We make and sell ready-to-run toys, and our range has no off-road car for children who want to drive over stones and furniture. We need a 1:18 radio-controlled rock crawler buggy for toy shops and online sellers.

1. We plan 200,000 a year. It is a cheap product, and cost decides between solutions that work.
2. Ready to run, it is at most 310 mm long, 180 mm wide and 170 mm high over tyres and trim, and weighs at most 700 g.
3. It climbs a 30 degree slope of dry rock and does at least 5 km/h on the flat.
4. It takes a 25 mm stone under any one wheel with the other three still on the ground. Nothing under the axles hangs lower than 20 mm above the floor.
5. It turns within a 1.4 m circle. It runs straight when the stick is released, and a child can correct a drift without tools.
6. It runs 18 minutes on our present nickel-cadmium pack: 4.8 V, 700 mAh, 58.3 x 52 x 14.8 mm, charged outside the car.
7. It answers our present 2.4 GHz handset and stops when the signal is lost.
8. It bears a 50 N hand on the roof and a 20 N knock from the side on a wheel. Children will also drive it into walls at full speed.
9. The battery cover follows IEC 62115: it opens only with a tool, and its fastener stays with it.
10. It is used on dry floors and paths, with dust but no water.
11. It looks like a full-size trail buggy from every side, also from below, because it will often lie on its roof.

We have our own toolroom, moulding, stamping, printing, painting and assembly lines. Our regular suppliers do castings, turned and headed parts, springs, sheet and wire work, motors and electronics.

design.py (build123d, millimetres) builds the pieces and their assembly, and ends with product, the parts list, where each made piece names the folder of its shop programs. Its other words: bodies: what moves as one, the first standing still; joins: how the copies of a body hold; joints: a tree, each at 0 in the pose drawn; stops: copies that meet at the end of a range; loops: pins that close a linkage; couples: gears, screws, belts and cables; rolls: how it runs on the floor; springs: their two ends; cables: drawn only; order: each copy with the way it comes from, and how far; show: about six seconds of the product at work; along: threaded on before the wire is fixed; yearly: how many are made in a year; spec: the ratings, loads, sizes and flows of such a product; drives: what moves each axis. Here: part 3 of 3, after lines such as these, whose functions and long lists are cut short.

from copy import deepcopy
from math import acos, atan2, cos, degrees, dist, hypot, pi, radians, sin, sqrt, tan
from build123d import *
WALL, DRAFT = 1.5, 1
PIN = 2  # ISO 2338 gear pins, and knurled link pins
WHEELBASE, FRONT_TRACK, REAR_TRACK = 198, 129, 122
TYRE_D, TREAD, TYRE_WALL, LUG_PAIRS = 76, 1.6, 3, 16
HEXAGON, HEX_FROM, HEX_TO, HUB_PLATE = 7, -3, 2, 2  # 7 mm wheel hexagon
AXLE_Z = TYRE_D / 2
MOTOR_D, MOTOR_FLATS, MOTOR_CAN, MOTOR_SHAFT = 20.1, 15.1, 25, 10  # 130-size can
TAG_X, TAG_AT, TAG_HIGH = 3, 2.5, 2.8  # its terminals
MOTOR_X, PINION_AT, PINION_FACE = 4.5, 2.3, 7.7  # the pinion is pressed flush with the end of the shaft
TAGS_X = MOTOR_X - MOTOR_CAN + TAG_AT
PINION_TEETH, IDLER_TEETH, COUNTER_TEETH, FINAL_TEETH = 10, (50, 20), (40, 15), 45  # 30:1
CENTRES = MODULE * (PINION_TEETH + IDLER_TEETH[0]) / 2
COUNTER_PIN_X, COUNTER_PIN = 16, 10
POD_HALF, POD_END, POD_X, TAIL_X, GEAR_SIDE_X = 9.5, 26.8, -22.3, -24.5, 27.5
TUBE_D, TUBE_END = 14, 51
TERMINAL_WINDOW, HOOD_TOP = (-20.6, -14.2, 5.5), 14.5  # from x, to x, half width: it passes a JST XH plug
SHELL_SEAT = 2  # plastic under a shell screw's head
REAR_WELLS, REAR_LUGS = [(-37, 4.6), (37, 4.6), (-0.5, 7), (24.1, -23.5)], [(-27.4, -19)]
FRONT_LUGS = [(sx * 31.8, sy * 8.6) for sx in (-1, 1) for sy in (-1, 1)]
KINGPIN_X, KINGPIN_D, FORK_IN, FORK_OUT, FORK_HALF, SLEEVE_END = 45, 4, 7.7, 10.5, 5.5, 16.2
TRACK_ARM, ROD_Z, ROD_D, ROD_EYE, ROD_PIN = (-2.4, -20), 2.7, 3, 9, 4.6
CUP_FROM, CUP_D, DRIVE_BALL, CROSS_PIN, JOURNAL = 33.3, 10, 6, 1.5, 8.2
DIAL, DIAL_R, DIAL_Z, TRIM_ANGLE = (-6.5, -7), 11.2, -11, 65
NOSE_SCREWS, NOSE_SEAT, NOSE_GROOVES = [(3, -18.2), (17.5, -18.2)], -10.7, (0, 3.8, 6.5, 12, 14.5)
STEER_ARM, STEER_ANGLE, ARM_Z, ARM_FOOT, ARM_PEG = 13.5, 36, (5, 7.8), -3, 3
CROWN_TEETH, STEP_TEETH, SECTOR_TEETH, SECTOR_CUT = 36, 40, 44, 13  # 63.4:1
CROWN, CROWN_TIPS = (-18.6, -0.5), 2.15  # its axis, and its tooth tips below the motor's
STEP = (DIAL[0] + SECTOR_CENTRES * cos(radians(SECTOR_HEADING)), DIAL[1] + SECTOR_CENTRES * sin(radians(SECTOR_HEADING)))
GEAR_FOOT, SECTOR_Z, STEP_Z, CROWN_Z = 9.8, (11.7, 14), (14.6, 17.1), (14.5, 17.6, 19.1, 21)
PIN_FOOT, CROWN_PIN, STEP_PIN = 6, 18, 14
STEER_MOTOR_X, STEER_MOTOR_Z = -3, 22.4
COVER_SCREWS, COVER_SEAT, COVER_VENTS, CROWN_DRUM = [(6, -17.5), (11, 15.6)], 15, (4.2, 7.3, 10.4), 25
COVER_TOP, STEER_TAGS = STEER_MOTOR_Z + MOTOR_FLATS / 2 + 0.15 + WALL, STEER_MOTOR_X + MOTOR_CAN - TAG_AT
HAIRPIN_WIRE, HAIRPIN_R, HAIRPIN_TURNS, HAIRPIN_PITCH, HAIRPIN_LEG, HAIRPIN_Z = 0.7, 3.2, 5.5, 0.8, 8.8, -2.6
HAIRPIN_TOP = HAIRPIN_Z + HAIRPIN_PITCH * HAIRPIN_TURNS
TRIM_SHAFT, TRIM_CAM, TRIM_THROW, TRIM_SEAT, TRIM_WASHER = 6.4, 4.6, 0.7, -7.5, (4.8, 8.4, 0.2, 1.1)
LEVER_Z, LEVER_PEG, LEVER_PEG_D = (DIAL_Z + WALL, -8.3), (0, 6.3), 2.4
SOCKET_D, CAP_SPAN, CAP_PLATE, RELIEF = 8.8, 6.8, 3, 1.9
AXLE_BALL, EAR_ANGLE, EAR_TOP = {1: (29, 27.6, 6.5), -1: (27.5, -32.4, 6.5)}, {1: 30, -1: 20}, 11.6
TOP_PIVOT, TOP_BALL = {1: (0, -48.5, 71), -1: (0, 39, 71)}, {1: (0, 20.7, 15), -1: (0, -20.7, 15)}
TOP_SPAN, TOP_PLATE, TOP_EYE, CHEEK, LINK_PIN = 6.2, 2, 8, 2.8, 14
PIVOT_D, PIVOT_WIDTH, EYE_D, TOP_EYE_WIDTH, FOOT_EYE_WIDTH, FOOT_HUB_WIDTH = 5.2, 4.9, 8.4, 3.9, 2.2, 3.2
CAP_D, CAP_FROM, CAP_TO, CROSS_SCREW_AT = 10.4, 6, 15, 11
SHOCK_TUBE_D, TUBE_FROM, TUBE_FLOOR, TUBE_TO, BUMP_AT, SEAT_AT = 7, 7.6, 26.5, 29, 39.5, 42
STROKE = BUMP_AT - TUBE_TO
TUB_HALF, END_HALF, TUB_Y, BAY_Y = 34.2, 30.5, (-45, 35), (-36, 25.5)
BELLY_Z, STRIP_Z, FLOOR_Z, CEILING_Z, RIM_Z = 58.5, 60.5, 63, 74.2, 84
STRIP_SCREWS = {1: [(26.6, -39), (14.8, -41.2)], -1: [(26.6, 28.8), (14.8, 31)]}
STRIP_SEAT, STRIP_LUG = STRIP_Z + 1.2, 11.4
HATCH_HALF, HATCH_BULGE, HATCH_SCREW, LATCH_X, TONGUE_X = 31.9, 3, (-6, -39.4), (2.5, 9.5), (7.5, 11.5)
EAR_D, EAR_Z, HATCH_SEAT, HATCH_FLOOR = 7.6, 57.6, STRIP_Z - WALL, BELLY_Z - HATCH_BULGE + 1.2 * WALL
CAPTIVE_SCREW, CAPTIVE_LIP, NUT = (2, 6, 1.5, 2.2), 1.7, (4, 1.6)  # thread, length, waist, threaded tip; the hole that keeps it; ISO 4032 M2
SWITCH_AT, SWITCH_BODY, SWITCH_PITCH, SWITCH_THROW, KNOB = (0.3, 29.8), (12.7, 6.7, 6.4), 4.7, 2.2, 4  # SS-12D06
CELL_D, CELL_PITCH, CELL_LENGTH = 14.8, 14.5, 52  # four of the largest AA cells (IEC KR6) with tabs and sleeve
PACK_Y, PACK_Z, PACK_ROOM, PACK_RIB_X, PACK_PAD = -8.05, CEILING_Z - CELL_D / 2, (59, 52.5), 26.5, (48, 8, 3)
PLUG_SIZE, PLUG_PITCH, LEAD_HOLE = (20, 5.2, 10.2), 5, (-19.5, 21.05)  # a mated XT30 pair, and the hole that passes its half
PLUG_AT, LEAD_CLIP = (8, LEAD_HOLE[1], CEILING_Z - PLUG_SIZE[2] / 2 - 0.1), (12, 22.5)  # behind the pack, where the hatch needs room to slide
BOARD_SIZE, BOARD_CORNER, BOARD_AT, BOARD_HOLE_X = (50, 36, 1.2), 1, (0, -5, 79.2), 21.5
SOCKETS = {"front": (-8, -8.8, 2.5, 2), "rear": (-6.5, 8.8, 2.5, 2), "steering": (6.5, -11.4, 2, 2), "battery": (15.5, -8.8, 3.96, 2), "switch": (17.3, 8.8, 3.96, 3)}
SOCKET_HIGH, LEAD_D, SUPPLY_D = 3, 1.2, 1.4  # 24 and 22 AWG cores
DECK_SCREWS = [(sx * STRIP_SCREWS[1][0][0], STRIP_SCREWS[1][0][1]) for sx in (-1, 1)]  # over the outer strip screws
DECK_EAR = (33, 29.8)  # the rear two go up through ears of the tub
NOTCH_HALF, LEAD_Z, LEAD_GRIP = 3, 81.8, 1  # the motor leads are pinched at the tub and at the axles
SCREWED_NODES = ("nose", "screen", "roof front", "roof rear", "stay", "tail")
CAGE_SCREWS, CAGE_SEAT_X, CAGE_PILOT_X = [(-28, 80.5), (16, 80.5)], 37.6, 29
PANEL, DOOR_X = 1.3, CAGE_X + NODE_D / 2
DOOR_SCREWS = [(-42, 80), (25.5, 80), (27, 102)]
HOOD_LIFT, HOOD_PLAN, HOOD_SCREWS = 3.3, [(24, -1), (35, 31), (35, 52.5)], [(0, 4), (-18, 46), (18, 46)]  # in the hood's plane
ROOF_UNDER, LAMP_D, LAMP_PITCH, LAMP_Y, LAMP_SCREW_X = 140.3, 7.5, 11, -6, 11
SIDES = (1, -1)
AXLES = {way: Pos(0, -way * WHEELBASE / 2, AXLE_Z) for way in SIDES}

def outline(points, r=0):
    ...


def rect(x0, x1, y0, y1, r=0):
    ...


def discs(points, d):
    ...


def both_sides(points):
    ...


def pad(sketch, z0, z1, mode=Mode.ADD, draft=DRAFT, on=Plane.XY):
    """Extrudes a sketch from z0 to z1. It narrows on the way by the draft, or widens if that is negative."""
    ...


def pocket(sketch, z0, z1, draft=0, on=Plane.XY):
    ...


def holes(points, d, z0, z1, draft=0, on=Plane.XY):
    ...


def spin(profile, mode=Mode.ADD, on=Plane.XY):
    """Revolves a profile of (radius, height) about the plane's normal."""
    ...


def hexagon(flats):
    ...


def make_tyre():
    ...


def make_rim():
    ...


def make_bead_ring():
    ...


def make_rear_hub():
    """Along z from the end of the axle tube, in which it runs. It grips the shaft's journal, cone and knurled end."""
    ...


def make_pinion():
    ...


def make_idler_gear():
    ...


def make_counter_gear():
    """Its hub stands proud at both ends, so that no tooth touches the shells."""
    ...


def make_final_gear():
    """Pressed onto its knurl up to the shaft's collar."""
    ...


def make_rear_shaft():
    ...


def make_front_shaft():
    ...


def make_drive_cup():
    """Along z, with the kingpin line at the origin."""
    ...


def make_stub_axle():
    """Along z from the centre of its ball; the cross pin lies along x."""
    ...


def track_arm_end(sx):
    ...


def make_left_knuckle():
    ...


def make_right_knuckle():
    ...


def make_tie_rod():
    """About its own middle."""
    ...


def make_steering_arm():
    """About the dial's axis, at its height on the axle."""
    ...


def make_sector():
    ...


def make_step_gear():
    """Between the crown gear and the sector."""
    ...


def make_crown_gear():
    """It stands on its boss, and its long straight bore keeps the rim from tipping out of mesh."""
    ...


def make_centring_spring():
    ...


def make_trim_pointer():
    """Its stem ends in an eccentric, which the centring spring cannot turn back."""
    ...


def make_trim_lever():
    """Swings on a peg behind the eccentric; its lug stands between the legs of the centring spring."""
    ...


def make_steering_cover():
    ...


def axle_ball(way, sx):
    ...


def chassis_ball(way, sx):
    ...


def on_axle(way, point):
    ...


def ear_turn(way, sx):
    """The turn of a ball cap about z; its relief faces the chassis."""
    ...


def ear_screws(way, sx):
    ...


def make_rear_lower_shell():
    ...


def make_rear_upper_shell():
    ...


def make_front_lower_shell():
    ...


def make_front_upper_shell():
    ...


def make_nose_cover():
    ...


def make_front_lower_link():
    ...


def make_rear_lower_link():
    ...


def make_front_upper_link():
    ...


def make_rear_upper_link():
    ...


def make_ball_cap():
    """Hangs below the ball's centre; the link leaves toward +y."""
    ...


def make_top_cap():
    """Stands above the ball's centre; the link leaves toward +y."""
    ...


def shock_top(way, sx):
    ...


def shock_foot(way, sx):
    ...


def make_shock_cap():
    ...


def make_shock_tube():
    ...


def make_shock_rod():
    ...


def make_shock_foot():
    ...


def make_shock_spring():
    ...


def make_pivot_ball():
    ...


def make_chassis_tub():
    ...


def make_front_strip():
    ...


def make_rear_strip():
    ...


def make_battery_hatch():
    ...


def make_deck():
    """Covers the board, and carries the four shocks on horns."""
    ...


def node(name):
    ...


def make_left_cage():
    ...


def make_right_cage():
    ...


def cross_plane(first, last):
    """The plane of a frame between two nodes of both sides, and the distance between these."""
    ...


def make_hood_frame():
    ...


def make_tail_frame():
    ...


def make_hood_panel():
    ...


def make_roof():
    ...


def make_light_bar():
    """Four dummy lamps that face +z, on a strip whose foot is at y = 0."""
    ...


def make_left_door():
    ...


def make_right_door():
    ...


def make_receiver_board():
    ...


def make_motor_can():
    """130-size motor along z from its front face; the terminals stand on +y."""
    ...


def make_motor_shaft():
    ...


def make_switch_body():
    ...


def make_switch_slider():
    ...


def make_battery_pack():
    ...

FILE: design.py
def make_pack_pad():
    """Drawn free: the pack presses it flatter by 30 %."""
    long, wide, thick = PACK_PAD
    with BuildPart() as foam:
        pad(rect(-long / 2, long / 2, -wide / 2, wide / 2), 0, thick, draft=0)
    return foam.part


def make_battery_plug():
    """A mated XT30 pair along x; its bevelled edge is the key."""
    long, wide, high = (size / 2 for size in PLUG_SIZE)
    with BuildPart() as plug:
        pad(outline([(-wide, -high), (wide, -high), (wide, high - 1), (wide - 1, high), (1 - wide, high), (-wide, high - 1)]), -long, long, draft=0, on=Plane.YZ)
    return plug.part


def cross_recess(top, wide):
    with PolarLocations(0, 2, 0, 180):
        pocket(rect(-wide / 2, wide / 2, -0.25, 0.25), top, top - 1)


def make_screw(d, length):
    """Pan-head tapping screw."""
    head, high = 0.95 * d, 0.83 * d
    with BuildPart() as screw:
        spin([(0, -length), (0.1 * d, -length), (d / 2, 0.8 * d - length), (d / 2, 0), (head, 0), (head, 0.58 * high), (0.67 * head, high), (0, high)])
        cross_recess(high, d)
    return screw.part


def make_flanged_screw(length):
    """Washer-head tapping screw, 2.3 mm."""
    with BuildPart() as screw:
        spin([(0, -length), (0.25, -length), (1.15, 1.6 - length), (1.15, 0), (3.4, 0), (3.4, 0.5), (2.3, 0.7), (2.1, 1.5), (1.4, 2), (0, 2)])
        cross_recess(2, 2.6)
    return screw.part


def make_captive_screw():
    """Its threaded tip is run through the lip of the hatch once, and then keeps it there."""
    d, length, waist, thread = CAPTIVE_SCREW
    with BuildPart() as screw:
        spin([(0, -length), (waist / 2, -length), (d / 2, 0.25 - length), (d / 2, thread - length), (waist / 2, thread - length), (waist / 2, 0), (d, 0), (d, 0.7), (1.2, 1.6), (0, 1.6)])
        cross_recess(1.6, d)
    return screw.part


def make_nut():
    with BuildPart() as nut:
        pad(hexagon(NUT[0]), 0, NUT[1], draft=0)
        holes([(0, 0)], CAPTIVE_SCREW[0], 0, NUT[1])
    return nut.part


def make_dowel(d, length):
    with BuildPart() as dowel:
        spin([(0, 0), (0.4 * d, 0), (d / 2, 0.1 * d), (d / 2, length - 0.1 * d), (0.4 * d, length), (0, length)])
    return dowel.part


def make_curved_washer():
    """Drawn free: it is pressed 0.3 flatter between the trim lever and the head of the trim screw."""
    bore, outer, thick, high = TRIM_WASHER
    with BuildPart() as washer:
        with BuildSketch(Plane.XZ):
            with BuildLine():
                under = ThreePointArc((-outer / 2 - 0.1, 0), (0, high - thick), (outer / 2 + 0.1, 0))
                over = ThreePointArc((-outer / 2 - 0.1, thick), (0, high), (outer / 2 + 0.1, thick))
                for end in (0, 1):
                    Line(under @ end, over @ end)
            make_face()
        extrude(amount=outer, both=True)
        pad(discs([(0, 0)], outer), -1, high + 1, Mode.INTERSECT, 0)
        holes([(0, 0)], bore, -1, high + 1)
    return washer.part


# Places

ENDS, HANDS = {1: "front", -1: "rear"}, {1: "left", -1: "right"}
CORNERS = [(way, sx) for way in SIDES for sx in SIDES]
FRONT, REAR = AXLES[1], AXLES[-1]
HOOD, TAIL = cross_plane("nose", "screen")[0].location, cross_plane("stay", "tail")[0].location
ROOF_TOP = ROOF_UNDER + PANEL


def lying(origin, z_dir, x_dir):
    return Plane(origin, x_dir=x_dir, z_dir=z_dir).location


def from_above(frame, points, z):
    return [frame * Pos(p[0], p[1], z) for p in points]


def from_below(frame, points, z):
    return [frame * Pos(p[0], p[1], z) * Rot(180, 0, 0) for p in points]


def from_side(sx, x, y, z):
    return Pos(sx * x, y, z) * Rot(0, sx * 90, 0)


def gear_place(way, y=0, x=0):
    return AXLES[way] * lying((x, way * y, 0), (1, 0, 0), (0, way, 0))


def wheel_place(way, sx):
    return AXLES[way] * from_side(sx, (FRONT_TRACK if way > 0 else REAR_TRACK) / 2, 0, 0)


def link_place(start, end):
    run = Vector(end) - Vector(start)
    return lying(start, run.cross(Vector(0, 0, 1)), run)


def shock_place(way, sx):
    up = (shock_top(way, sx) - shock_foot(way, sx)).normalized()
    return lying(shock_top(way, sx), up, Vector(1, 0, 0) - up * up.X)


MOTORS = [AXLES[way] * lying((MOTOR_X, way * CENTRES, 0), (1, 0, 0), (0, 1, 0)) for way in SIDES]
MOTORS.append(FRONT * lying((STEER_MOTOR_X, CROWN[1], STEER_MOTOR_Z), (-1, 0, 0), (0, -1, 0)))
PINIONS = [*MOTORS[:2], MOTORS[2] * Rot(0, 0, 180 / PINION_TEETH)]
DRIVE_JOINTS = [FRONT * from_side(sx, KINGPIN_X, 0, 0) for sx in SIDES]
WHEELS, SHOCKS = [wheel_place(*corner) for corner in CORNERS], [shock_place(*corner) for corner in CORNERS]
PIVOTS = [Pos(eye(way, sx)) * Rot(0, sx * 90, 0) for eye in (shock_top, shock_foot) for way, sx in CORNERS]
DIAL_AXIS = FRONT * Pos(*DIAL)

if __name__ == "__main__":
    tyre, rim, bead_ring, rear_hub = make_tyre(), make_rim(), make_bead_ring(), make_rear_hub()
    pinion, idler_gear, counter_gear, final_gear = make_pinion(), make_idler_gear(), make_counter_gear(), make_final_gear()
    drive_cup, stub_axle, motor_can, motor_shaft = make_drive_cup(), make_stub_axle(), make_motor_can(), make_motor_shaft()
    front_link, rear_link, ball_cap, top_cap = make_front_lower_link(), make_rear_lower_link(), make_ball_cap(), make_top_cap()
    shock_cap, shock_tube, shock_rod, shock_foot_piece = make_shock_cap(), make_shock_tube(), make_shock_rod(), make_shock_foot()
    shock_spring, pivot_ball = make_shock_spring(), make_pivot_ball()
    screw, long_screw, panel_screw, frame_screw, wheel_screw = make_screw(2.2, 6.5), make_screw(2.2, 8), make_screw(2, 6), make_screw(2, 8), make_screw(2.6, 8)
    pivot_screw, rod_screw, shock_screw, board_screw = make_flanged_screw(12), make_flanged_screw(6), make_screw(2, 10), make_screw(2, 5)
    counter_pin, link_pin, cross_pin = make_dowel(PIN, COUNTER_PIN), make_dowel(PIN, LINK_PIN), make_dowel(CROSS_PIN, CUP_D)

    assembly = Compound(children=[
        Pos() * make_chassis_tub(),  # Chassis tub-1
        Pos() * make_front_strip(),  # Front strip-1
        Pos() * make_rear_strip(),  # Rear strip-1
        *[at * screw for at in from_below(Pos(), both_sides(STRIP_SCREWS[1] + STRIP_SCREWS[-1]), STRIP_SEAT)],  # Strip screw
        Pos() * make_battery_hatch(),  # Battery hatch-1
        from_below(Pos(), [HATCH_SCREW], HATCH_SEAT)[0] * make_captive_screw(),  # Hatch screw-1
        Pos(*HATCH_SCREW, FLOOR_Z) * make_nut(),  # Hatch nut-1
        Pos(0, PACK_Y, HATCH_FLOOR) * make_pack_pad(),  # Pack pad-1
        Pos(0, PACK_Y, PACK_Z) * make_battery_pack(),  # Battery pack-1
        Pos(*PLUG_AT) * make_battery_plug(),  # Battery plug-1
        Pos(*SWITCH_AT, FLOOR_Z) * make_switch_body(),  # Switch-1
        Pos(SWITCH_AT[0] - SWITCH_THROW / 2, SWITCH_AT[1], FLOOR_Z) * make_switch_slider(),  # Switch slider-1
        Pos(*BOARD_AT) * make_receiver_board(),  # Receiver board-1
        *[at * board_screw for at in from_above(Pos(*BOARD_AT), both_sides([(BOARD_HOLE_X, 0)]), BOARD_SIZE[2])],  # Board screw
        Pos() * make_deck(),  # Deck-1
        *[at * screw for at in from_above(Pos(), DECK_SCREWS, RIM_Z + WALL) + from_below(Pos(), both_sides([DECK_EAR]), RIM_Z - WALL)],  # Deck screw

        FRONT * make_front_upper_shell(),  # Front upper shell-1
        FRONT * make_front_lower_shell(),  # Front lower shell-1
        REAR * make_rear_upper_shell(),  # Rear upper shell-1
        REAR * make_rear_lower_shell(),  # Rear lower shell-1
        *[at * screw for at in from_above(FRONT, FRONT_LUGS, SHELL_SEAT)],  # Front shell screw
        *[at * screw for at in from_below(REAR, REAR_WELLS + REAR_LUGS, -SHELL_SEAT)],  # Rear shell screw
        FRONT * make_nose_cover(),  # Nose cover-1
        *[at * screw for at in from_below(FRONT, NOSE_SCREWS, NOSE_SEAT)],  # Nose screw
        *[at * motor_can for at in MOTORS[:2]],  # Motor
        *[at * motor_shaft for at in MOTORS[:2]],  # Motor shaft
        MOTORS[2] * make_motor_can(),  # Steering motor-1
        MOTORS[2] * make_motor_shaft(),  # Steering motor shaft-1
        *[at * pinion for at in PINIONS],  # Pinion
        *[gear_place(way) * idler_gear for way in SIDES],  # Idler gear
        *[gear_place(way, CENTRES) * counter_gear for way in SIDES],  # Counter gear
        *[gear_place(way, CENTRES, COUNTER_PIN_X) * counter_pin for way in SIDES],  # Counter pin
        *[gear_place(way) * final_gear for way in SIDES],  # Final gear
        gear_place(1) * make_front_shaft(),  # Front shaft-1
        gear_place(-1) * make_rear_shaft(),  # Rear shaft-1
        *[REAR * from_side(sx, TUBE_END, 0, 0) * rear_hub for sx in SIDES],  # Rear hub
        *[at * drive_cup for at in DRIVE_JOINTS],  # Drive cup
        *[at * stub_axle for at in DRIVE_JOINTS],  # Stub axle
        *[at * Rot(0, 90, 0) * Pos(0, 0, -CUP_D / 2) * cross_pin for at in DRIVE_JOINTS],  # Cross pin

        FRONT * Pos(KINGPIN_X, 0) * make_left_knuckle(),  # Left knuckle-1
        FRONT * Pos(-KINGPIN_X, 0) * make_right_knuckle(),  # Right knuckle-1
        FRONT * Pos(0, TRACK_ARM[1], ROD_Z) * make_tie_rod(),  # Tie rod-1
        *[at * rod_screw for at in from_below(FRONT, [track_arm_end(sx) for sx in SIDES], ROD_Z - 1.9)],  # Tie rod screw
        DIAL_AXIS * make_sector(),  # Sector-1
        DIAL_AXIS * make_steering_arm(),  # Steering arm-1
        from_below(FRONT, [DIAL], ARM_FOOT)[0] * pivot_screw,  # Arm screw-1
        DIAL_AXIS * make_centring_spring(),  # Centring spring-1
        DIAL_AXIS * make_trim_pointer(),  # Trim pointer-1
        DIAL_AXIS * make_trim_lever(),  # Trim lever-1
        DIAL_AXIS * Pos(0, -TRIM_THROW, LEVER_Z[1] - 0.15) * make_curved_washer(),  # Trim washer-1
        DIAL_AXIS * Pos(0, -TRIM_THROW, TRIM_SEAT) * make_flanged_screw(5),  # Trim screw-1
        FRONT * Pos(*CROWN) * make_crown_gear(),  # Crown gear-1
        FRONT * Pos(*CROWN, PIN_FOOT) * make_dowel(PIN, CROWN_PIN),  # Crown pin-1
        FRONT * Pos(*STEP) * make_step_gear(),  # Step gear-1
        FRONT * Pos(*STEP, PIN_FOOT) * make_dowel(PIN, STEP_PIN),  # Step pin-1
        FRONT * make_steering_cover(),  # Steering cover-1

        *[at * screw for at in from_above(FRONT, COVER_SCREWS, COVER_SEAT + 2)],  # Cover screw

        *[link_place(chassis_ball(1, sx), on_axle(1, axle_ball(1, sx))) * front_link for sx in SIDES],  # Front lower link
        *[link_place(chassis_ball(-1, sx), on_axle(-1, axle_ball(-1, sx))) * rear_link for sx in SIDES],  # Rear lower link
        link_place(TOP_PIVOT[1], on_axle(1, TOP_BALL[1])) * make_front_upper_link(),  # Front upper link-1
        link_place(TOP_PIVOT[-1], on_axle(-1, TOP_BALL[-1])) * make_rear_upper_link(),  # Rear upper link-1
        *[from_side(1, -LINK_PIN / 2, *TOP_PIVOT[way][1:]) * link_pin for way in SIDES],  # Link pin
        *[AXLES[way] * Pos(*axle_ball(way, sx)) * Rot(0, 0, ear_turn(way, sx)) * ball_cap for way, sx in CORNERS],  # Ball cap
        *[at * long_screw for way, sx in CORNERS for at in from_below(AXLES[way], ear_screws(way, sx), AXLE_BALL[way][2] - CAP_PLATE)],  # Ball cap screw
        *[AXLES[way] * Pos(*TOP_BALL[way]) * Rot(0, 0, 90 - 90 * way) * top_cap for way in SIDES],  # Top cap
        *[at * screw for way in SIDES for at in from_above(AXLES[way], both_sides([(TOP_SPAN, TOP_BALL[way][1])]), TOP_BALL[way][2] + TOP_PLATE)],  # Top cap screw

        *[at * shock_cap for at in SHOCKS],  # Shock cap
        *[at * shock_tube for at in SHOCKS],  # Shock tube
        *[at * from_side(1, CAP_D / 2 - 0.1, 0, -CROSS_SCREW_AT) * shock_screw for at in SHOCKS],  # Shock screw
        *[at * shock_rod for at in SHOCKS],  # Shock rod
        *[at * shock_foot_piece for at in SHOCKS],  # Shock foot
        *[at * Pos(0, 0, -SEAT_AT) * shock_spring for at in SHOCKS],  # Shock spring
        *[at * pivot_ball for at in PIVOTS],  # Pivot ball
        *[at * Pos(0, 0, PIVOT_WIDTH / 2) * pivot_screw for at in PIVOTS],  # Pivot screw

        *[at * tyre for at in WHEELS],  # Tyre
        *[at * rim for at in WHEELS],  # Rim
        *[at * bead_ring for at in WHEELS],  # Bead ring
        *[at * Pos(0, 0, HEX_TO + HUB_PLATE) * wheel_screw for at in WHEELS],  # Wheel screw

        Pos() * make_left_cage(),  # Left cage-1
        Pos() * make_right_cage(),  # Right cage-1
        *[from_side(sx, CAGE_SEAT_X, *at) * long_screw for sx in SIDES for at in CAGE_SCREWS],  # Cage screw
        *[from_side(sx, *node(name)) * frame_screw for sx in SIDES for name in SCREWED_NODES],  # Frame screw
        HOOD * make_hood_frame(),  # Hood frame-1
        HOOD * make_hood_panel(),  # Hood panel-1
        *[at * panel_screw for at in from_above(HOOD, HOOD_SCREWS, HOOD_LIFT + PANEL)],  # Hood screw
        TAIL * make_tail_frame(),  # Tail frame-1
        Pos() * make_roof(),  # Roof-1
        Pos(0, LAMP_Y, ROOF_TOP) * Rot(90, 0, 0) * make_light_bar(),  # Light bar-1
        *[at * panel_screw for at in from_below(Pos(), both_sides([(LAMP_SCREW_X, LAMP_Y)]), ROOF_UNDER)],  # Lamp screw
        Pos() * make_left_door(),  # Left door-1
        Pos() * make_right_door(),  # Right door-1
        *[from_side(sx, DOOR_X + PANEL, *at) * panel_screw for sx in SIDES for at in DOOR_SCREWS],  # Door screw
    ])


# The product


def copies(name, *numbers):
    return [f"{name}-{k}" for k in numbers or (1,)]


def every(name, count):
    return copies(name, *range(1, count + 1))


def made(material, finish, *names, **more):
    return {name: {"folder": name.lower().replace(" ", "_"), "material": material, "finish": finish, **more} for name in names}


def bought(what, *names, **more):
    return {name: {"bought": what, **more} for name in names}


def flanged(length, finish="zinc steel"):
    return {"finish": finish, "material": "steel", "threads": [{"male": True, "d": 2.3, "pitch": -1, "from": [0, 0, 0], "to": [0, 0, -length]}]}


def put(names, way=None, travel=30, **more):
    return {"put": names if isinstance(names, list) else [names], **({"from": list(way), "travel": travel} if way else {}), **more}


def group(name, *steps):
    return {"group": name, "steps": list(steps)}


def hinge(name, on, moves, at, axis, **more):
    return {"name": name, "type": "hinge", "on": on, "moves": moves, "at": list(at), "axis": list(axis), **more}


def ball(name, on, moves, at, axis, **more):
    return {"name": name, "type": "ball", "on": on, "moves": moves, "at": list(at), "axis": list(axis), **more}


UP, DOWN, LEFT, RIGHT = (0, 0, 1), (0, 0, -1), (1, 0, 0), (-1, 0, 0)
BLACK, BLUE, GREY, NATURAL = "black plastic", "#1f7be6 plastic", "#8b919e plastic", "white plastic"
MOTOR = "brushed DC motor, 130 size, 4.8 V 2 A stalled, 16500 rpm, with knurled shaft, 100 nF capacitor, PTC on the can (1.1 A hold, 2.2 A trip) and lead with JST XH plug"
STEER_MOTOR = "brushed DC steering motor, 130 size, 16 ohm, 4.8 V 0.3 A stalled, 6400 rpm, with knurled shaft, 100 nF capacitor and lead with JST PH plug"
SWITCH = "slide switch SS-12D06, 6 A, with red knob and lead with JST VH plug"
DRIVE_RATIO = IDLER_TEETH[0] / PINION_TEETH * COUNTER_TEETH[0] / IDLER_TEETH[1] * FINAL_TEETH / COUNTER_TEETH[1]
STEER_RATIO = CROWN_TEETH * STEP_TEETH * SECTOR_TEETH / PINION_TEETH**3
DRIVE_DATA, STEER_DATA = (16500, 0.0012, 0.0045, 0.8), (6400, 0.0012, 0.00175, 0.73)  # rpm, rated and stalled N m, and the gearing's efficiency
MOTOR_PARTS = {1: ["Motor-1", "Motor shaft-1"], 2: ["Motor-2", "Motor shaft-2"], 3: ["Steering motor-1", "Steering motor shaft-1"]}
LEVEL = {"front lift": 0, "front roll.turn": 0}
LIFT, ROLL_LIFT, ROLL = {1: 33.5, -1: 31}, {1: 20, -1: 17}, 15
# The ball ends have no stops of their own: these ranges enclose the swing that lift and roll give them
TOP_SWING, LINK_SWING, SHOCK_SWING = {"tilt": [-5, 5], "lean": [-36, 36]}, {"tilt": [-7, 7], "lean": [-42, 42]}, {"tilt": [-2.5, 2.5], "lean": [-35, 35], "turn": [-5, 5]}

pieces = {
    **made("TPE", "black rubber", "Tyre"),
    **made("ABS", BLACK, "Rim", "Chassis tub", "Front strip", "Rear strip", "Battery hatch", "Deck", "Front upper shell", "Front lower shell", "Rear upper shell", "Rear lower shell",
           "Nose cover", "Steering cover", "Trim pointer", "Trim lever", "Ball cap", "Top cap", "Roof", "Light bar"),
    **made("ABS", BLUE, "Bead ring"),
    **made("PA6", BLUE, "Shock cap", "Shock tube", "Shock foot"),
    **made("ABS", GREY, "Left door", "Right door"),
    **made("ABS", "#a9b8c6 plastic", "Hood panel"),
    **made("PP", BLACK, "Left cage", "Right cage", "Hood frame", "Tail frame"),
    **made("PA6", BLACK, "Left knuckle", "Right knuckle", "Tie rod", "Rear hub", "Front lower link", "Rear lower link", "Front upper link", "Rear upper link"),
    **made("PA6", NATURAL, "Idler gear", "Final gear", "Crown gear", "Sector"),
    **made("acetal (POM)", NATURAL, "Pinion", "Counter gear", "Step gear", "Steering arm"),
    **made("acetal (POM)", BLACK, "Drive cup", "Stub axle", "Pivot ball"),
    **made("cold-heading steel C10C", "nickel", "Front shaft", "Rear shaft", "Shock rod"),
    **made("stainless steel 304", "stainless steel", "Shock spring"),
    **made("spring steel", "spring steel", "Centring spring", flexible=True),
    **made("FR4", "green", "Receiver board"),
    **bought(MOTOR, "Motor", finish="zinc steel", material="steel", grams=16),
    **bought(MOTOR, "Motor shaft", finish="steel", material="steel", grams=0.85),
    **bought(STEER_MOTOR, "Steering motor", finish="zinc steel", material="steel", grams=16),
    **bought(STEER_MOTOR, "Steering motor shaft", finish="steel", material="steel", grams=0.85),
    **bought(SWITCH, "Switch", finish="zinc steel", material="steel", grams=1.2),
    **bought(SWITCH, "Switch slider", finish="#e0392b plastic", material="ABS", grams=0.2),
    **bought("Ni-Cd battery pack 4.8 V 700 mAh, 4 x AA in shrink sleeve", "Battery pack", finish="#2f8f4e plastic", grams=82),
    **bought("self-adhesive foam pad 48 x 8 x 3", "Pack pad", finish="black rubber", material="foam", grams=0.1),
    **bought("XT30 keyed two-pin plug and socket, 15 A, on leads", "Battery plug", finish="yellow plastic", material="PA6", grams=1.8),
    **bought("TAPPING 2.2x6.5", "Strip screw", "Deck screw", "Front shell screw", "Rear shell screw", "Nose screw", "Cover screw", "Top cap screw", finish="zinc steel"),
    **bought("TAPPING 2.2x8", "Ball cap screw", "Cage screw", finish="zinc steel"),
    **bought("captive pan-head screw M2 x 6 with waisted shank", "Hatch screw", finish="nickel", material="steel",
             threads=[{"male": True, "d": CAPTIVE_SCREW[0], "pitch": 0.4, "from": [0, 0, CAPTIVE_SCREW[3] - CAPTIVE_SCREW[1]], "to": [0, 0, -CAPTIVE_SCREW[1]]}]),
    **bought("ISO4032 M2", "Hatch nut", finish="zinc steel"),
    **bought("TAPPING 2x5", "Board screw", finish="zinc steel"),
    **bought("TAPPING 2x6", "Hood screw", "Lamp screw", "Door screw", finish="zinc steel"),
    **bought("TAPPING 2x8", "Frame screw", finish="zinc steel"),
    **bought("TAPPING 2x10", "Shock screw", finish="zinc steel"),
    **bought("TAPPING 2.6x8", "Wheel screw", finish="zinc steel"),
    **bought("washer-head tapping screw 2.3 x 12", "Pivot screw", "Arm screw", **flanged(12, "blackened steel")),
    **bought("washer-head tapping screw 2.3 x 6", "Tie rod screw", **flanged(6)),
    **bought("washer-head tapping screw 2.3 x 5", "Trim screw", **flanged(5)),
    **bought("ISO2338 2x10", "Counter pin"),
    **bought("knurled steel pin 2 x 14", "Link pin", finish="steel", material="steel", grams=0.35),
    **bought("ISO2338 2x18", "Crown pin"),
    **bought("ISO2338 2x14", "Step pin"),
    **bought("knurled steel pin 1.5 x 10", "Cross pin", finish="steel", material="steel", grams=0.14),
    **bought("curved spring washer 4.8 x 8.4 x 0.2, 12 N at 0.8 high", "Trim washer", finish="stainless steel", material="stainless steel 304", grams=0.05, flexible=True),
}

bodies, joints, loops, couples, springs, stops, order = {"chassis": ["Chassis tub-1"]}, [], [], [], [], [], []
joins = []
wheel = lambda k: [f"{name}-{k}" for name in ("Tyre", "Rim", "Bead ring", "Wheel screw")]

# Each axle: three links, two shocks and a three-stage gearbox
for n, way in enumerate(SIDES, 1):
    end, End, axle, corners = ENDS[way], ENDS[way].title(), f"{ENDS[way]} axle", (2 * n - 1, 2 * n)
    bodies[f"{end} upper link"] = copies(f"{End} upper link")
    bodies[axle] = [f"{End} upper shell-1", f"{End} lower shell-1", *every(f"{End} shell screw", 4 if way > 0 else 5), f"Motor-{n}", f"Counter pin-{n}", f"Top cap-{n}", *copies("Top cap screw", *corners),
                    *copies("Ball cap", *corners), *copies("Ball cap screw", *range(4 * n - 3, 4 * n + 1)), *[f"{name}-{4 + k}" for name in ("Pivot ball", "Pivot screw") for k in corners]]
    bodies[f"{end} shaft"] = [f"{End} shaft-1", f"Final gear-{n}"]
    bodies[f"{end} counter"], bodies[f"{end} idler"], bodies[f"{end} rotor"] = [f"Counter gear-{n}"], [f"Idler gear-{n}"], [f"Motor shaft-{n}", f"Pinion-{n}"]
    centre, motor = on_axle(way, (0, 0, 0)), on_axle(way, (0, way * CENTRES, 0))
    joints += [
        hinge(f"{end} lift", "chassis", f"{end} upper link", TOP_PIVOT[way], (-way, 0, 0), range=[0, LIFT[way]]),
        ball(f"{end} roll", f"{end} upper link", axle, on_axle(way, TOP_BALL[way]), (0, 1, 0), range={**TOP_SWING, "turn": [-ROLL, ROLL]}, after={f"{end} lift": ROLL_LIFT[way]}, lifted=True),
        hinge(f"{end} drive", axle, f"{end} shaft", centre, LEFT),
        hinge(f"{end} counter", axle, f"{end} counter", motor, LEFT),
        hinge(f"{end} idler", axle, f"{end} idler", centre, LEFT),
        hinge(f"{end} rotor", axle, f"{end} rotor", motor, LEFT),
    ]
    couples += [
        {"follows": f"{end} counter", "drive": f"{end} drive", "ratio": -FINAL_TEETH / COUNTER_TEETH[1], "between": [f"Counter gear-{n}", f"Final gear-{n}"]},
        {"follows": f"{end} idler", "drive": f"{end} counter", "ratio": -COUNTER_TEETH[0] / IDLER_TEETH[1], "between": [f"Idler gear-{n}", f"Counter gear-{n}"]},
        {"follows": f"{end} rotor", "drive": f"{end} idler", "ratio": -IDLER_TEETH[0] / PINION_TEETH, "between": [f"Pinion-{n}", f"Idler gear-{n}"]},
    ]
    joins += [[f"Final gear-{n}", f"{End} shaft-1", "press"], [f"Pinion-{n}", f"Motor shaft-{n}", "press"], [f"Link pin-{n}", "Chassis tub-1", "press"]]
    for i, (k, sx) in enumerate(zip(corners, SIDES), 1):
        name, place = f"{end} {HANDS[sx]}", SHOCKS[k - 1]
        top, foot, low = shock_top(way, sx), shock_foot(way, sx), on_axle(way, axle_ball(way, sx))
        bodies[f"{name} link"] = [f"{End} lower link-{i}"]
        bodies[f"{name} shock"] = [f"Shock cap-{k}", f"Shock tube-{k}", f"Shock screw-{k}", f"Shock spring-{k}"]
        bodies[f"{name} plunger"] = [f"Shock rod-{k}", f"Shock foot-{k}"]
        joints += [
            ball(f"{name} link", "chassis", f"{name} link", chassis_ball(way, sx), (low - Vector(chassis_ball(way, sx))).normalized(), range=LINK_SWING),
            ball(f"{name} shock", "chassis", f"{name} shock", top, (top - foot).normalized(), range=SHOCK_SWING),
            {"name": f"{name} stroke", "type": "slide", "on": f"{name} shock", "moves": f"{name} plunger", "at": list(top), "axis": list((top - foot).normalized()), "range": [0, STROKE]},
        ]
        loops += [{"between": [f"{name} link", axle], "type": "ball", "at": list(low), "axis": list(UP)}, {"between": [f"{name} plunger", axle], "type": "ball", "at": list(foot), "axis": list((top - foot).normalized())}]
        stops += [{"joint": f"{name} stroke", "at": 0, "between": [f"Shock rod-{k}", f"Shock tube-{k}"]}, {"joint": f"{name} stroke", "at": STROKE, "between": [f"Shock foot-{k}", f"Shock tube-{k}"]}]
        springs.append({"copy": f"Shock spring-{k}", "from": [f"{name} shock", list((place * Pos(0, 0, -CAP_TO)).position)], "to": [f"{name} plunger", list((place * Pos(0, 0, -SEAT_AT)).position)]})
        joins += [[f"Shock rod-{k}", f"Shock foot-{k}", "press"], [f"Bead ring-{k}", f"Rim-{k}", "glue"]]
        joins.append([f"Tyre-{k}", f"Rim-{k}", "press"])  # its beads are stretched on by 5 % and pinched in their grooves

bodies["rear shaft"] += [*every("Rear hub", 2), *wheel(3), *wheel(4)]
bodies["front shaft"] += every("Drive cup", 2)
bodies["front axle"] += ["Nose cover-1", *every("Nose screw", 2), "Steering cover-1", *every("Cover screw", 2), "Crown pin-1", "Step pin-1", "Steering motor-1", "Centring spring-1"]

# Steering and the front drive joints
for k, sx in enumerate(SIDES, 1):
    hand, kingpin = HANDS[sx], on_axle(1, (sx * KINGPIN_X, 0, 0))
    bodies[f"{hand} knuckle"] = [f"{hand.title()} knuckle-1", f"Tie rod screw-{k}"]
    bodies[f"{hand} wheel"] = [f"Stub axle-{k}", f"Cross pin-{k}", *wheel(k)]
    joints += [hinge(f"{hand} kingpin", "front axle", f"{hand} knuckle", kingpin, UP), hinge(f"{hand} wheel", f"{hand} knuckle", f"{hand} wheel", kingpin, LEFT)]
    couples.append({"follows": f"{hand} wheel", "drive": "front drive", "ratio": 1, "between": [f"Cross pin-{k}", f"Drive cup-{k}"]})  # at lock a pin joint runs a little unevenly
    joins += [[f"Drive cup-{k}", "Front shaft-1", "press"], [f"Cross pin-{k}", f"Stub axle-{k}", "press"], [f"Rear hub-{k}", "Rear shaft-1", "press"]]
bodies.update({
    "tie rod": ["Tie rod-1"], "sector": ["Sector-1", "Steering arm-1", "Arm screw-1"], "step": ["Step gear-1"], "crown": ["Crown gear-1"], "steering rotor": ["Steering motor shaft-1", "Pinion-3"],
    "trim": ["Trim pointer-1", "Trim washer-1", "Trim screw-1"], "trim lever": ["Trim lever-1"], "switch slider": ["Switch slider-1"],
})
rod_ends = [on_axle(1, (*track_arm_end(sx), ROD_Z)) for sx in SIDES]
joints += [
    hinge("steering", "front axle", "sector", DIAL_AXIS.position, UP, range=[-STEER_ANGLE, STEER_ANGLE], after=LEVEL),
    hinge("tie rod", "left knuckle", "tie rod", rod_ends[0], UP),
    hinge("step", "front axle", "step", on_axle(1, (*STEP, STEP_Z[0])), UP),
    hinge("crown", "front axle", "crown", on_axle(1, (*CROWN, 0)), UP),
    hinge("steering rotor", "front axle", "steering rotor", MOTORS[2].position, LEFT),
    hinge("trim", "front axle", "trim", DIAL_AXIS.position, UP, range=[-TRIM_ANGLE, TRIM_ANGLE], holds_by=["Trim washer-1", "Trim lever-1"]),
    hinge("trim lever", "front axle", "trim lever", (DIAL_AXIS * Pos(*LEVER_PEG, LEVER_Z[0] + 0.6)).position, UP),
    {"name": "switch", "type": "slide", "on": "chassis", "moves": "switch slider", "at": [*SWITCH_AT, FLOOR_Z], "axis": list(LEFT), "range": [0, SWITCH_THROW], "holds_by": ["Switch slider-1", "Switch-1"]},
]
loops += [
    {"between": ["tie rod", "right knuckle"], "at": list(rod_ends[1]), "axis": list(UP)},
    {"between": ["tie rod", "sector"], "type": "slot", "at": list(on_axle(1, (DIAL[0], DIAL[1] - STEER_ARM, ROD_Z))), "axis": list(UP), "along": [0, 1, 0]},
    {"between": ["trim lever", "trim"], "type": "slot", "at": list((DIAL_AXIS * Pos(0, -TRIM_THROW, LEVER_Z[0] + 0.6)).position), "axis": list(UP), "along": [0, 1, 0]},
]
couples += [
    {"follows": "step", "drive": "steering", "ratio": -SECTOR_TEETH / PINION_TEETH, "between": ["Step gear-1", "Sector-1"]},
    {"follows": "crown", "drive": "step", "ratio": -STEP_TEETH / PINION_TEETH, "between": ["Crown gear-1", "Step gear-1"]},
    {"follows": "steering rotor", "drive": "crown", "ratio": CROWN_TEETH / PINION_TEETH, "between": ["Pinion-3", "Crown gear-1"]},
]
stops += [{"joint": "steering", "at": s * STEER_ANGLE, "between": ["Steering arm-1", "Front upper shell-1"]} for s in SIDES]
stops += [{"joint": "trim", "at": s * TRIM_ANGLE, "between": ["Trim pointer-1", "Front lower shell-1"]} for s in SIDES]
leg_tips = [list(on_axle(1, (DIAL[0] + sx * HAIRPIN_R, DIAL[1] - HAIRPIN_LEG, z))) for sx, z in ((1, HAIRPIN_Z), (-1, HAIRPIN_TOP))]
springs.append({"copy": "Centring spring-1", "from": ["trim lever", leg_tips[0]], "to": ["sector", leg_tips[1]], "window": True})
joins += [["Pinion-3", "Steering motor shaft-1", "press"], ["Crown pin-1", "Front upper shell-1", "press"], ["Step pin-1", "Front upper shell-1", "press"]]
joins += [["Battery hatch-1", "Front strip-1", "snap"], ["Pack pad-1", "Battery hatch-1", "glue"]]


def motor_group(n, way):
    return group(f"motor {n}", put(MOTOR_PARTS[n]), put(f"Pinion-{n}", way, 12))


def shaft_steps(n, End, hubs):
    return [put(f"{End} shaft-1"), put(f"Final gear-{n}", LEFT, 45), put(f"Idler gear-{n}", RIGHT, 85), put(f"{hubs}-1", LEFT, 18), put(f"{hubs}-2", RIGHT, 18)]


def gearbox_steps(n):
    """Counter gear and motor lie in the upturned shell first; both spin freely, so the gears of the shaft roll into mesh with them."""
    return [group(f"counter {n}", put(f"Counter gear-{n}"), put(f"Counter pin-{n}", RIGHT, 12)), put(f"@counter {n}", DOWN), motor_group(n, LEFT), put(f"@motor {n}", DOWN)]


def lower_link_steps(n, End):
    return [step for i, k in enumerate((2 * n - 1, 2 * n), 1) for step in (put(f"{End} lower link-{i}", DOWN), put(f"Ball cap-{k}", DOWN), put(copies("Ball cap screw", 2 * k - 1, 2 * k), DOWN, 12))]


def hanging_steps(n, End):
    """An axle is screwed to the tub by its strip before its upper link goes in."""
    strip_screws = copies("Strip screw", 2 * n - 1, 2 * n, 2 * n + 3, 2 * n + 4)
    return [
        put(f"@{End.lower()} axle", DOWN, 50), put(f"{End} strip-1", DOWN), put(strip_screws, DOWN, 12),
        put(f"{End} upper link-1", UP), put(f"Link pin-{n}", LEFT, 18), put(f"Top cap-{n}", UP), put(copies("Top cap screw", 2 * n - 1, 2 * n), UP, 12),
    ]


def shock_group(k, sx):
    """The foot is pressed home first, while an anvil reaches the rod's head through the open tube."""
    up, across = list(Plane(SHOCKS[k - 1]).z_dir), list(Plane(SHOCKS[k - 1]).x_dir)
    down = [-v for v in up]
    return group(f"shock {k}", put(f"Shock tube-{k}"), put(f"Shock rod-{k}", up, 45), put(f"Shock foot-{k}", down, 12), put(f"Shock spring-{k}", up, 40),
                 put(f"Shock cap-{k}", up, 12), put(f"Shock screw-{k}", across, 12), put(copies("Pivot ball", k, k + 4), [-sx * v for v in across], 8))


def knuckle_group(k, sx):
    return group(f"knuckle {k}", put(f"Stub axle-{k}"), put(f"Cross pin-{k}", UP, 12), put(f"{HANDS[sx].title()} knuckle-1", (sx, 0, 0), 30))


hood_up = list(Plane(HOOD).z_dir)
order = [
    put("Chassis tub-1"), put("Hatch nut-1", DOWN, 10),
    group("front axle",
          put("Front upper shell-1"), put("Sector-1", UP), put("Steering arm-1", DOWN), put("Centring spring-1", DOWN), put("Arm screw-1", DOWN, 15), *gearbox_steps(1),
          # One gripper on each knuckle carries the shaft between them; the tie rod then clocks the steering arm
          group("front train", *shaft_steps(1, "Front", "Drive cup"), knuckle_group(1, 1), put("@knuckle 1", LEFT, 12), knuckle_group(2, -1), put("@knuckle 2", RIGHT, 12)),
          put("@front train", DOWN), put("Tie rod-1", DOWN), put(every("Tie rod screw", 2), DOWN, 12),
          group("trimmed shell", put("Front lower shell-1"), put("Trim pointer-1", DOWN, 12), put("Trim lever-1", UP, 15), put("Trim washer-1", UP, 15), put("Trim screw-1", UP, 15)),
          put("@trimmed shell", DOWN), put(every("Front shell screw", 4), UP, 20), put("Nose cover-1", DOWN, 15), put(every("Nose screw", 2), DOWN, 12),
          put(["Crown pin-1", "Step pin-1"], UP), put("Step gear-1", UP), put("Crown gear-1", UP), motor_group(3, RIGHT), put("@motor 3", UP), put("Steering cover-1", UP), put(every("Cover screw", 2), UP, 20),
          *lower_link_steps(1, "Front")),
    group("rear axle",
          put("Rear upper shell-1"), *gearbox_steps(2), group("rear train", *shaft_steps(2, "Rear", "Rear hub")), put("@rear train", DOWN),
          put("Rear lower shell-1", DOWN), put(every("Rear shell screw", 5), DOWN, 20),
          *lower_link_steps(2, "Rear")),
    *hanging_steps(1, "Front"), *hanging_steps(2, "Rear"), put(["Switch-1", "Switch slider-1"], UP),
    put("Receiver board-1", UP, 15), put(every("Board screw", 2), UP, 12), put("Deck-1", UP), put(copies("Deck screw", 1, 2), UP, 12), put(copies("Deck screw", 3, 4), DOWN, 12),
    *[step for k, (_, sx) in enumerate(CORNERS, 1) for step in (shock_group(k, sx), put(f"@shock {k}", (sx, 0, 0)), put(copies("Pivot screw", k, k + 4), (sx, 0, 0), 15))],
    group("cage",
          put("Left cage-1"), put("Hood frame-1", RIGHT), put(copies("Frame screw", 1, 2), LEFT, 12), put("Tail frame-1", RIGHT), put(copies("Frame screw", 5, 6), LEFT, 12),
          group("roof", put("Roof-1"), put("Light bar-1", UP), put(every("Lamp screw", 2), DOWN, 12)), put("@roof", RIGHT),
          put(copies("Frame screw", 3, 4), LEFT, 12), put("Right cage-1", RIGHT), put(copies("Frame screw", *range(7, 13)), RIGHT, 12), put("Hood panel-1", hood_up, 15), put(every("Hood screw", 3), hood_up, 12)),
    put("@cage", UP, 60), put(copies("Cage screw", 1, 2), LEFT, 12), put(copies("Cage screw", 3, 4), RIGHT, 12),
    put("Left door-1", LEFT, 10), put(copies("Door screw", 1, 2, 3), LEFT, 10), put("Right door-1", RIGHT, 10), put(copies("Door screw", 4, 5, 6), RIGHT, 10),
    *[step for k, (_, sx) in enumerate(CORNERS, 1) for step in (
        group(f"wheel {k}", put(f"Rim-{k}"), put(f"Tyre-{k}", (sx, 0, 0), 35), put(f"Bead ring-{k}", (sx, 0, 0), 12)), put(f"@wheel {k}", (sx, 0, 0), 40), put(f"Wheel screw-{k}", (sx, 0, 0), 20))],
    put("Battery pack-1", DOWN), put("Battery plug-1", DOWN),
    group("hatch", put("Battery hatch-1"), put("Pack pad-1", UP, 15)),
    put("@hatch", path=[[0, -1.7, -0.3], [0, 0, -30]], turn={"at": [0, BAY_Y[1], FLOOR_Z - 0.8], "axis": [1, 0, 0], "angle": 12}), put("Hatch screw-1", DOWN, 12),
]


def drive(joint, n, ratio, data):
    rpm, rated, stalled, efficiency = data
    return {"joint": joint, "by": MOTOR_PARTS[n], "rated": round(rated * ratio * efficiency, 3), "peak": round(stalled * ratio * efficiency, 3), "speed": round(rpm * 6 / ratio * efficiency)}


def drive_on(mm, seconds, steering=0, front=(0, 0), rear=(0, 0)):
    axles = {f"{end} {joint}": value for end, pose in (("front", front), ("rear", rear)) for joint, value in zip(("lift", "roll.turn"), pose)}
    return {"move": {"front drive": round(degrees(mm / AXLE_Z)), "steering": steering, **axles}, "seconds": seconds}


def lead(*points, colour="black", d=LEAD_D):
    return {"d": d, "finish": f"{colour} plastic", "through": [[body, list(at), list(Vector(heading).normalized())] for body, at, heading in points]}


def into_socket(name, s):
    """The last stretch of a lead: through its plug into one of the two poles at the -x end of a socket."""
    x, y, pitch, poles = SOCKETS[name]
    x, z, edge = x + (s - poles + 2) * pitch / 2, BOARD_AT[2] + BOARD_SIZE[2] + SOCKET_HIGH, y / abs(y)
    return [("chassis", (x, BOARD_AT[1] + y + edge * out, z), (0, -edge, 0)) for out in (3.6 * pitch, 0)]


def through_notch(way, x):
    return [("chassis", (x, TUB_Y[way < 0] - way * out, LEAD_Z), (0, way, 0)) for out in (7, -2)]


def motor_tag(n, s):
    return (MOTORS[n - 1] * Pos(s * TAG_X, MOTOR_FLATS / 2 + TAG_HIGH, TAG_AT - MOTOR_CAN)).position


# Rail VM: the 4.8 V pack (1.5 A running, 4.3 A with all three motors stalled) goes on 22 AWG cores through the XT30 plug (15 A),
# socket J1 (JST VH, 10 A), the slide switch (6 A, on J2, three-pole VH) and a resettable fuse (2.6 A hold, 5.2 A trip).
# Rail 3V3: a regulator on VM gives 30 mA for the radio and the decoder.
# Drive motors: 2 A each when stalled, on one bridge of 4.1 A MOSFETs, by 24 AWG cores to J3 and J4 (JST XH, 3 A; wired alike, so either fits either).
# A blocked one draws 1.55 A from the sagging pack. The decoder reads each through its own 0.05 ohm shunt and two-way amplifier,
# and stops both when either stays above 1.3 A for 2 s. If that fails, the motor's own PTC trips (2.2 A cold, about 1.3 A at 70 C).
# Steering motor: on the second bridge, by 24 AWG cores to J5 (JST PH, 2 A). It is wound to stand stalled at lock on full voltage:
# 0.3 A and 1.4 W, 68 C in its vented cover. It gives 81 N mm at the sector against 34 of the spring and 32 of tyre scrub.
# The switch cuts all three motors, and the decoder stops them when the signal is lost.
# Motors, switch and plug come with their leads and plugs
cables = []
for s in SIDES:
    tag, notch = motor_tag(1, s), [("front axle", on_axle(1, (TAGS_X - 0.65 * s, CENTRES + y, POD_HALF + LEAD_GRIP / 2)), (0, 1, 0)) for y in (6.5, 9)]
    cables.append(lead(("front axle", tag + (-0.65 * s, 0, -0.4), (0, 1, 0)), *notch, ("front axle", on_axle(1, (-11 - s, 31 + 0.7 * s, 14)), (1, 0.5, 0.7)),
                       ("chassis", (-6 - 0.7 * s, -61, 67), (0.1, 0.4, 1)), *through_notch(1, -1.35 - 0.65 * s), *into_socket("front", -s)))
    slit = on_axle(1, (STEER_TAGS, CROWN[1] + 6, COVER_TOP + 1.6 + 0.65 * s))
    cables.append(lead(("front axle", motor_tag(3, s), (0, 1, 0.1 + 0.2 * s)), ("front axle", slit, (0, 1, 0)), ("chassis", (12 + s, -66, 62 + 0.7 * s), (-0.2, 1, 0.3)),
                       *through_notch(1, 1.35 + 0.65 * s), *into_socket("steering", s)))
    slit = on_axle(-1, (TAGS_X, -CENTRES - 6.5, HOOD_TOP - 1.4 + 0.65 * s))
    cables.append(lead(("rear axle", motor_tag(2, s), (0, -1, 0.7)), ("rear axle", slit, (0, -1, 0)), ("chassis", (-11 - s, 64, 66), (0.3, -0.6, 1)),
                       *through_notch(-1, -1.35 - 0.65 * s), *into_socket("rear", s)))
    pole = Vector(SWITCH_AT[0] + SWITCH_PITCH * (1 + s) / 2, SWITCH_AT[1], FLOOR_Z + SWITCH_BODY[2] + 4)
    cables.append(lead(("chassis", pole, (0, -0.3, 1)), ("chassis", (pole.X + 1.5, 26, 79 + 1.5 * s), (0.8, -0.8, 0.8)), *into_socket("switch", s), colour="red", d=SUPPLY_D))
    # Both battery leads lie folded beside the pack: 55 mm on the pack and as much from the plug to the clip, so that the plug lifts out clear of the bay
    colour, core, half = ("red", "black")[s < 0], Vector(PLUG_AT) + (0, 0, s * PLUG_PITCH / 2), Vector(PLUG_SIZE[0] / 2, 0, 0)
    y, low = PLUG_AT[1] - 0.5 - 0.75 * s, HATCH_FLOOR + 0.8
    cables.append(lead(("chassis", (-1.5 * CELL_PITCH, PACK_Y + CELL_LENGTH / 2, PACK_Z + 1.5 * s - 3), (1, 0.5, -0.3)), ("chassis", (-6, y, low), LEFT), ("chassis", ((core + half).X, y, low), LEFT),
                       ("chassis", ((core + half).X + 5.5 + s, y, (low + core.Z) / 2), UP), ("chassis", core + half, RIGHT), colour=colour, d=SUPPLY_D))
    clip = Vector(*LEAD_CLIP, CEILING_Z + WALL + 2 - 0.7 * s)
    cables.append(lead(("chassis", core - half, RIGHT), ("chassis", (LEAD_HOLE[0] + 5, LEAD_HOLE[1], 68.5 + s), RIGHT), ("chassis", (LEAD_HOLE[0] - 1 + s, LEAD_HOLE[1], CEILING_Z), UP),
                       ("chassis", (LEAD_HOLE[0] + 5, LEAD_HOLE[1], 79.5 - 0.8 * s), LEFT), ("chassis", clip, LEFT),
                       *[("chassis", (BOARD_SIZE[0] / 2 + WALL, y, clip.Z), (0, -1, 0)) for y in (14, -24)], ("chassis", (21 - s, -34 - s, clip.Z + 4), RIGHT), *into_socket("battery", -s), colour=colour, d=SUPPLY_D))

product = {
    "name": "RC rock crawler buggy 1:18",
    "yearly": 200000,
    "pieces": pieces,
    "bodies": bodies,
    "joins": joins,
    "joints": joints,
    "loops": loops,
    "couples": couples,
    "stops": stops,
    "springs": springs,
    "cables": cables,
    "drives": [drive("front drive", 1, DRIVE_RATIO, DRIVE_DATA), drive("rear drive", 2, DRIVE_RATIO, DRIVE_DATA), drive("steering", 3, STEER_RATIO, STEER_DATA)],
    "rolls": {"along": [0, -1, 0], "wheels": [["left wheel", "Tyre-1"], ["right wheel", "Tyre-2"], ["rear drive", "Tyre-3", "Tyre-4"]], "driven_by": "left wheel"},
    "order": order,
    "show": [
        drive_on(100, 0.9), drive_on(130, 0.5, steering=STEER_ANGLE), drive_on(180, 0.8, steering=-STEER_ANGLE), drive_on(210, 0.5),
        drive_on(280, 1.1, steering=15, front=(22, 9)), drive_on(380, 1.3, rear=(20, 11)), drive_on(450, 1),
    ],
    "spec": {
        "size": [2 * (FRONT_TRACK / 2 + 15.5), WHEELBASE + TYRE_D, 150], "grams": 600, "volts": 4.8, "run_hours": 0.3,  # the mass is an estimate
        "loads": [{"on": "Roof-1", "newtons": 50}, *[{"on": rim, "newtons": 20, "way": list(RIGHT)} for rim in copies("Rim", 1, 3)]],  # a hand on the roof, and a knock from the side
    },
}
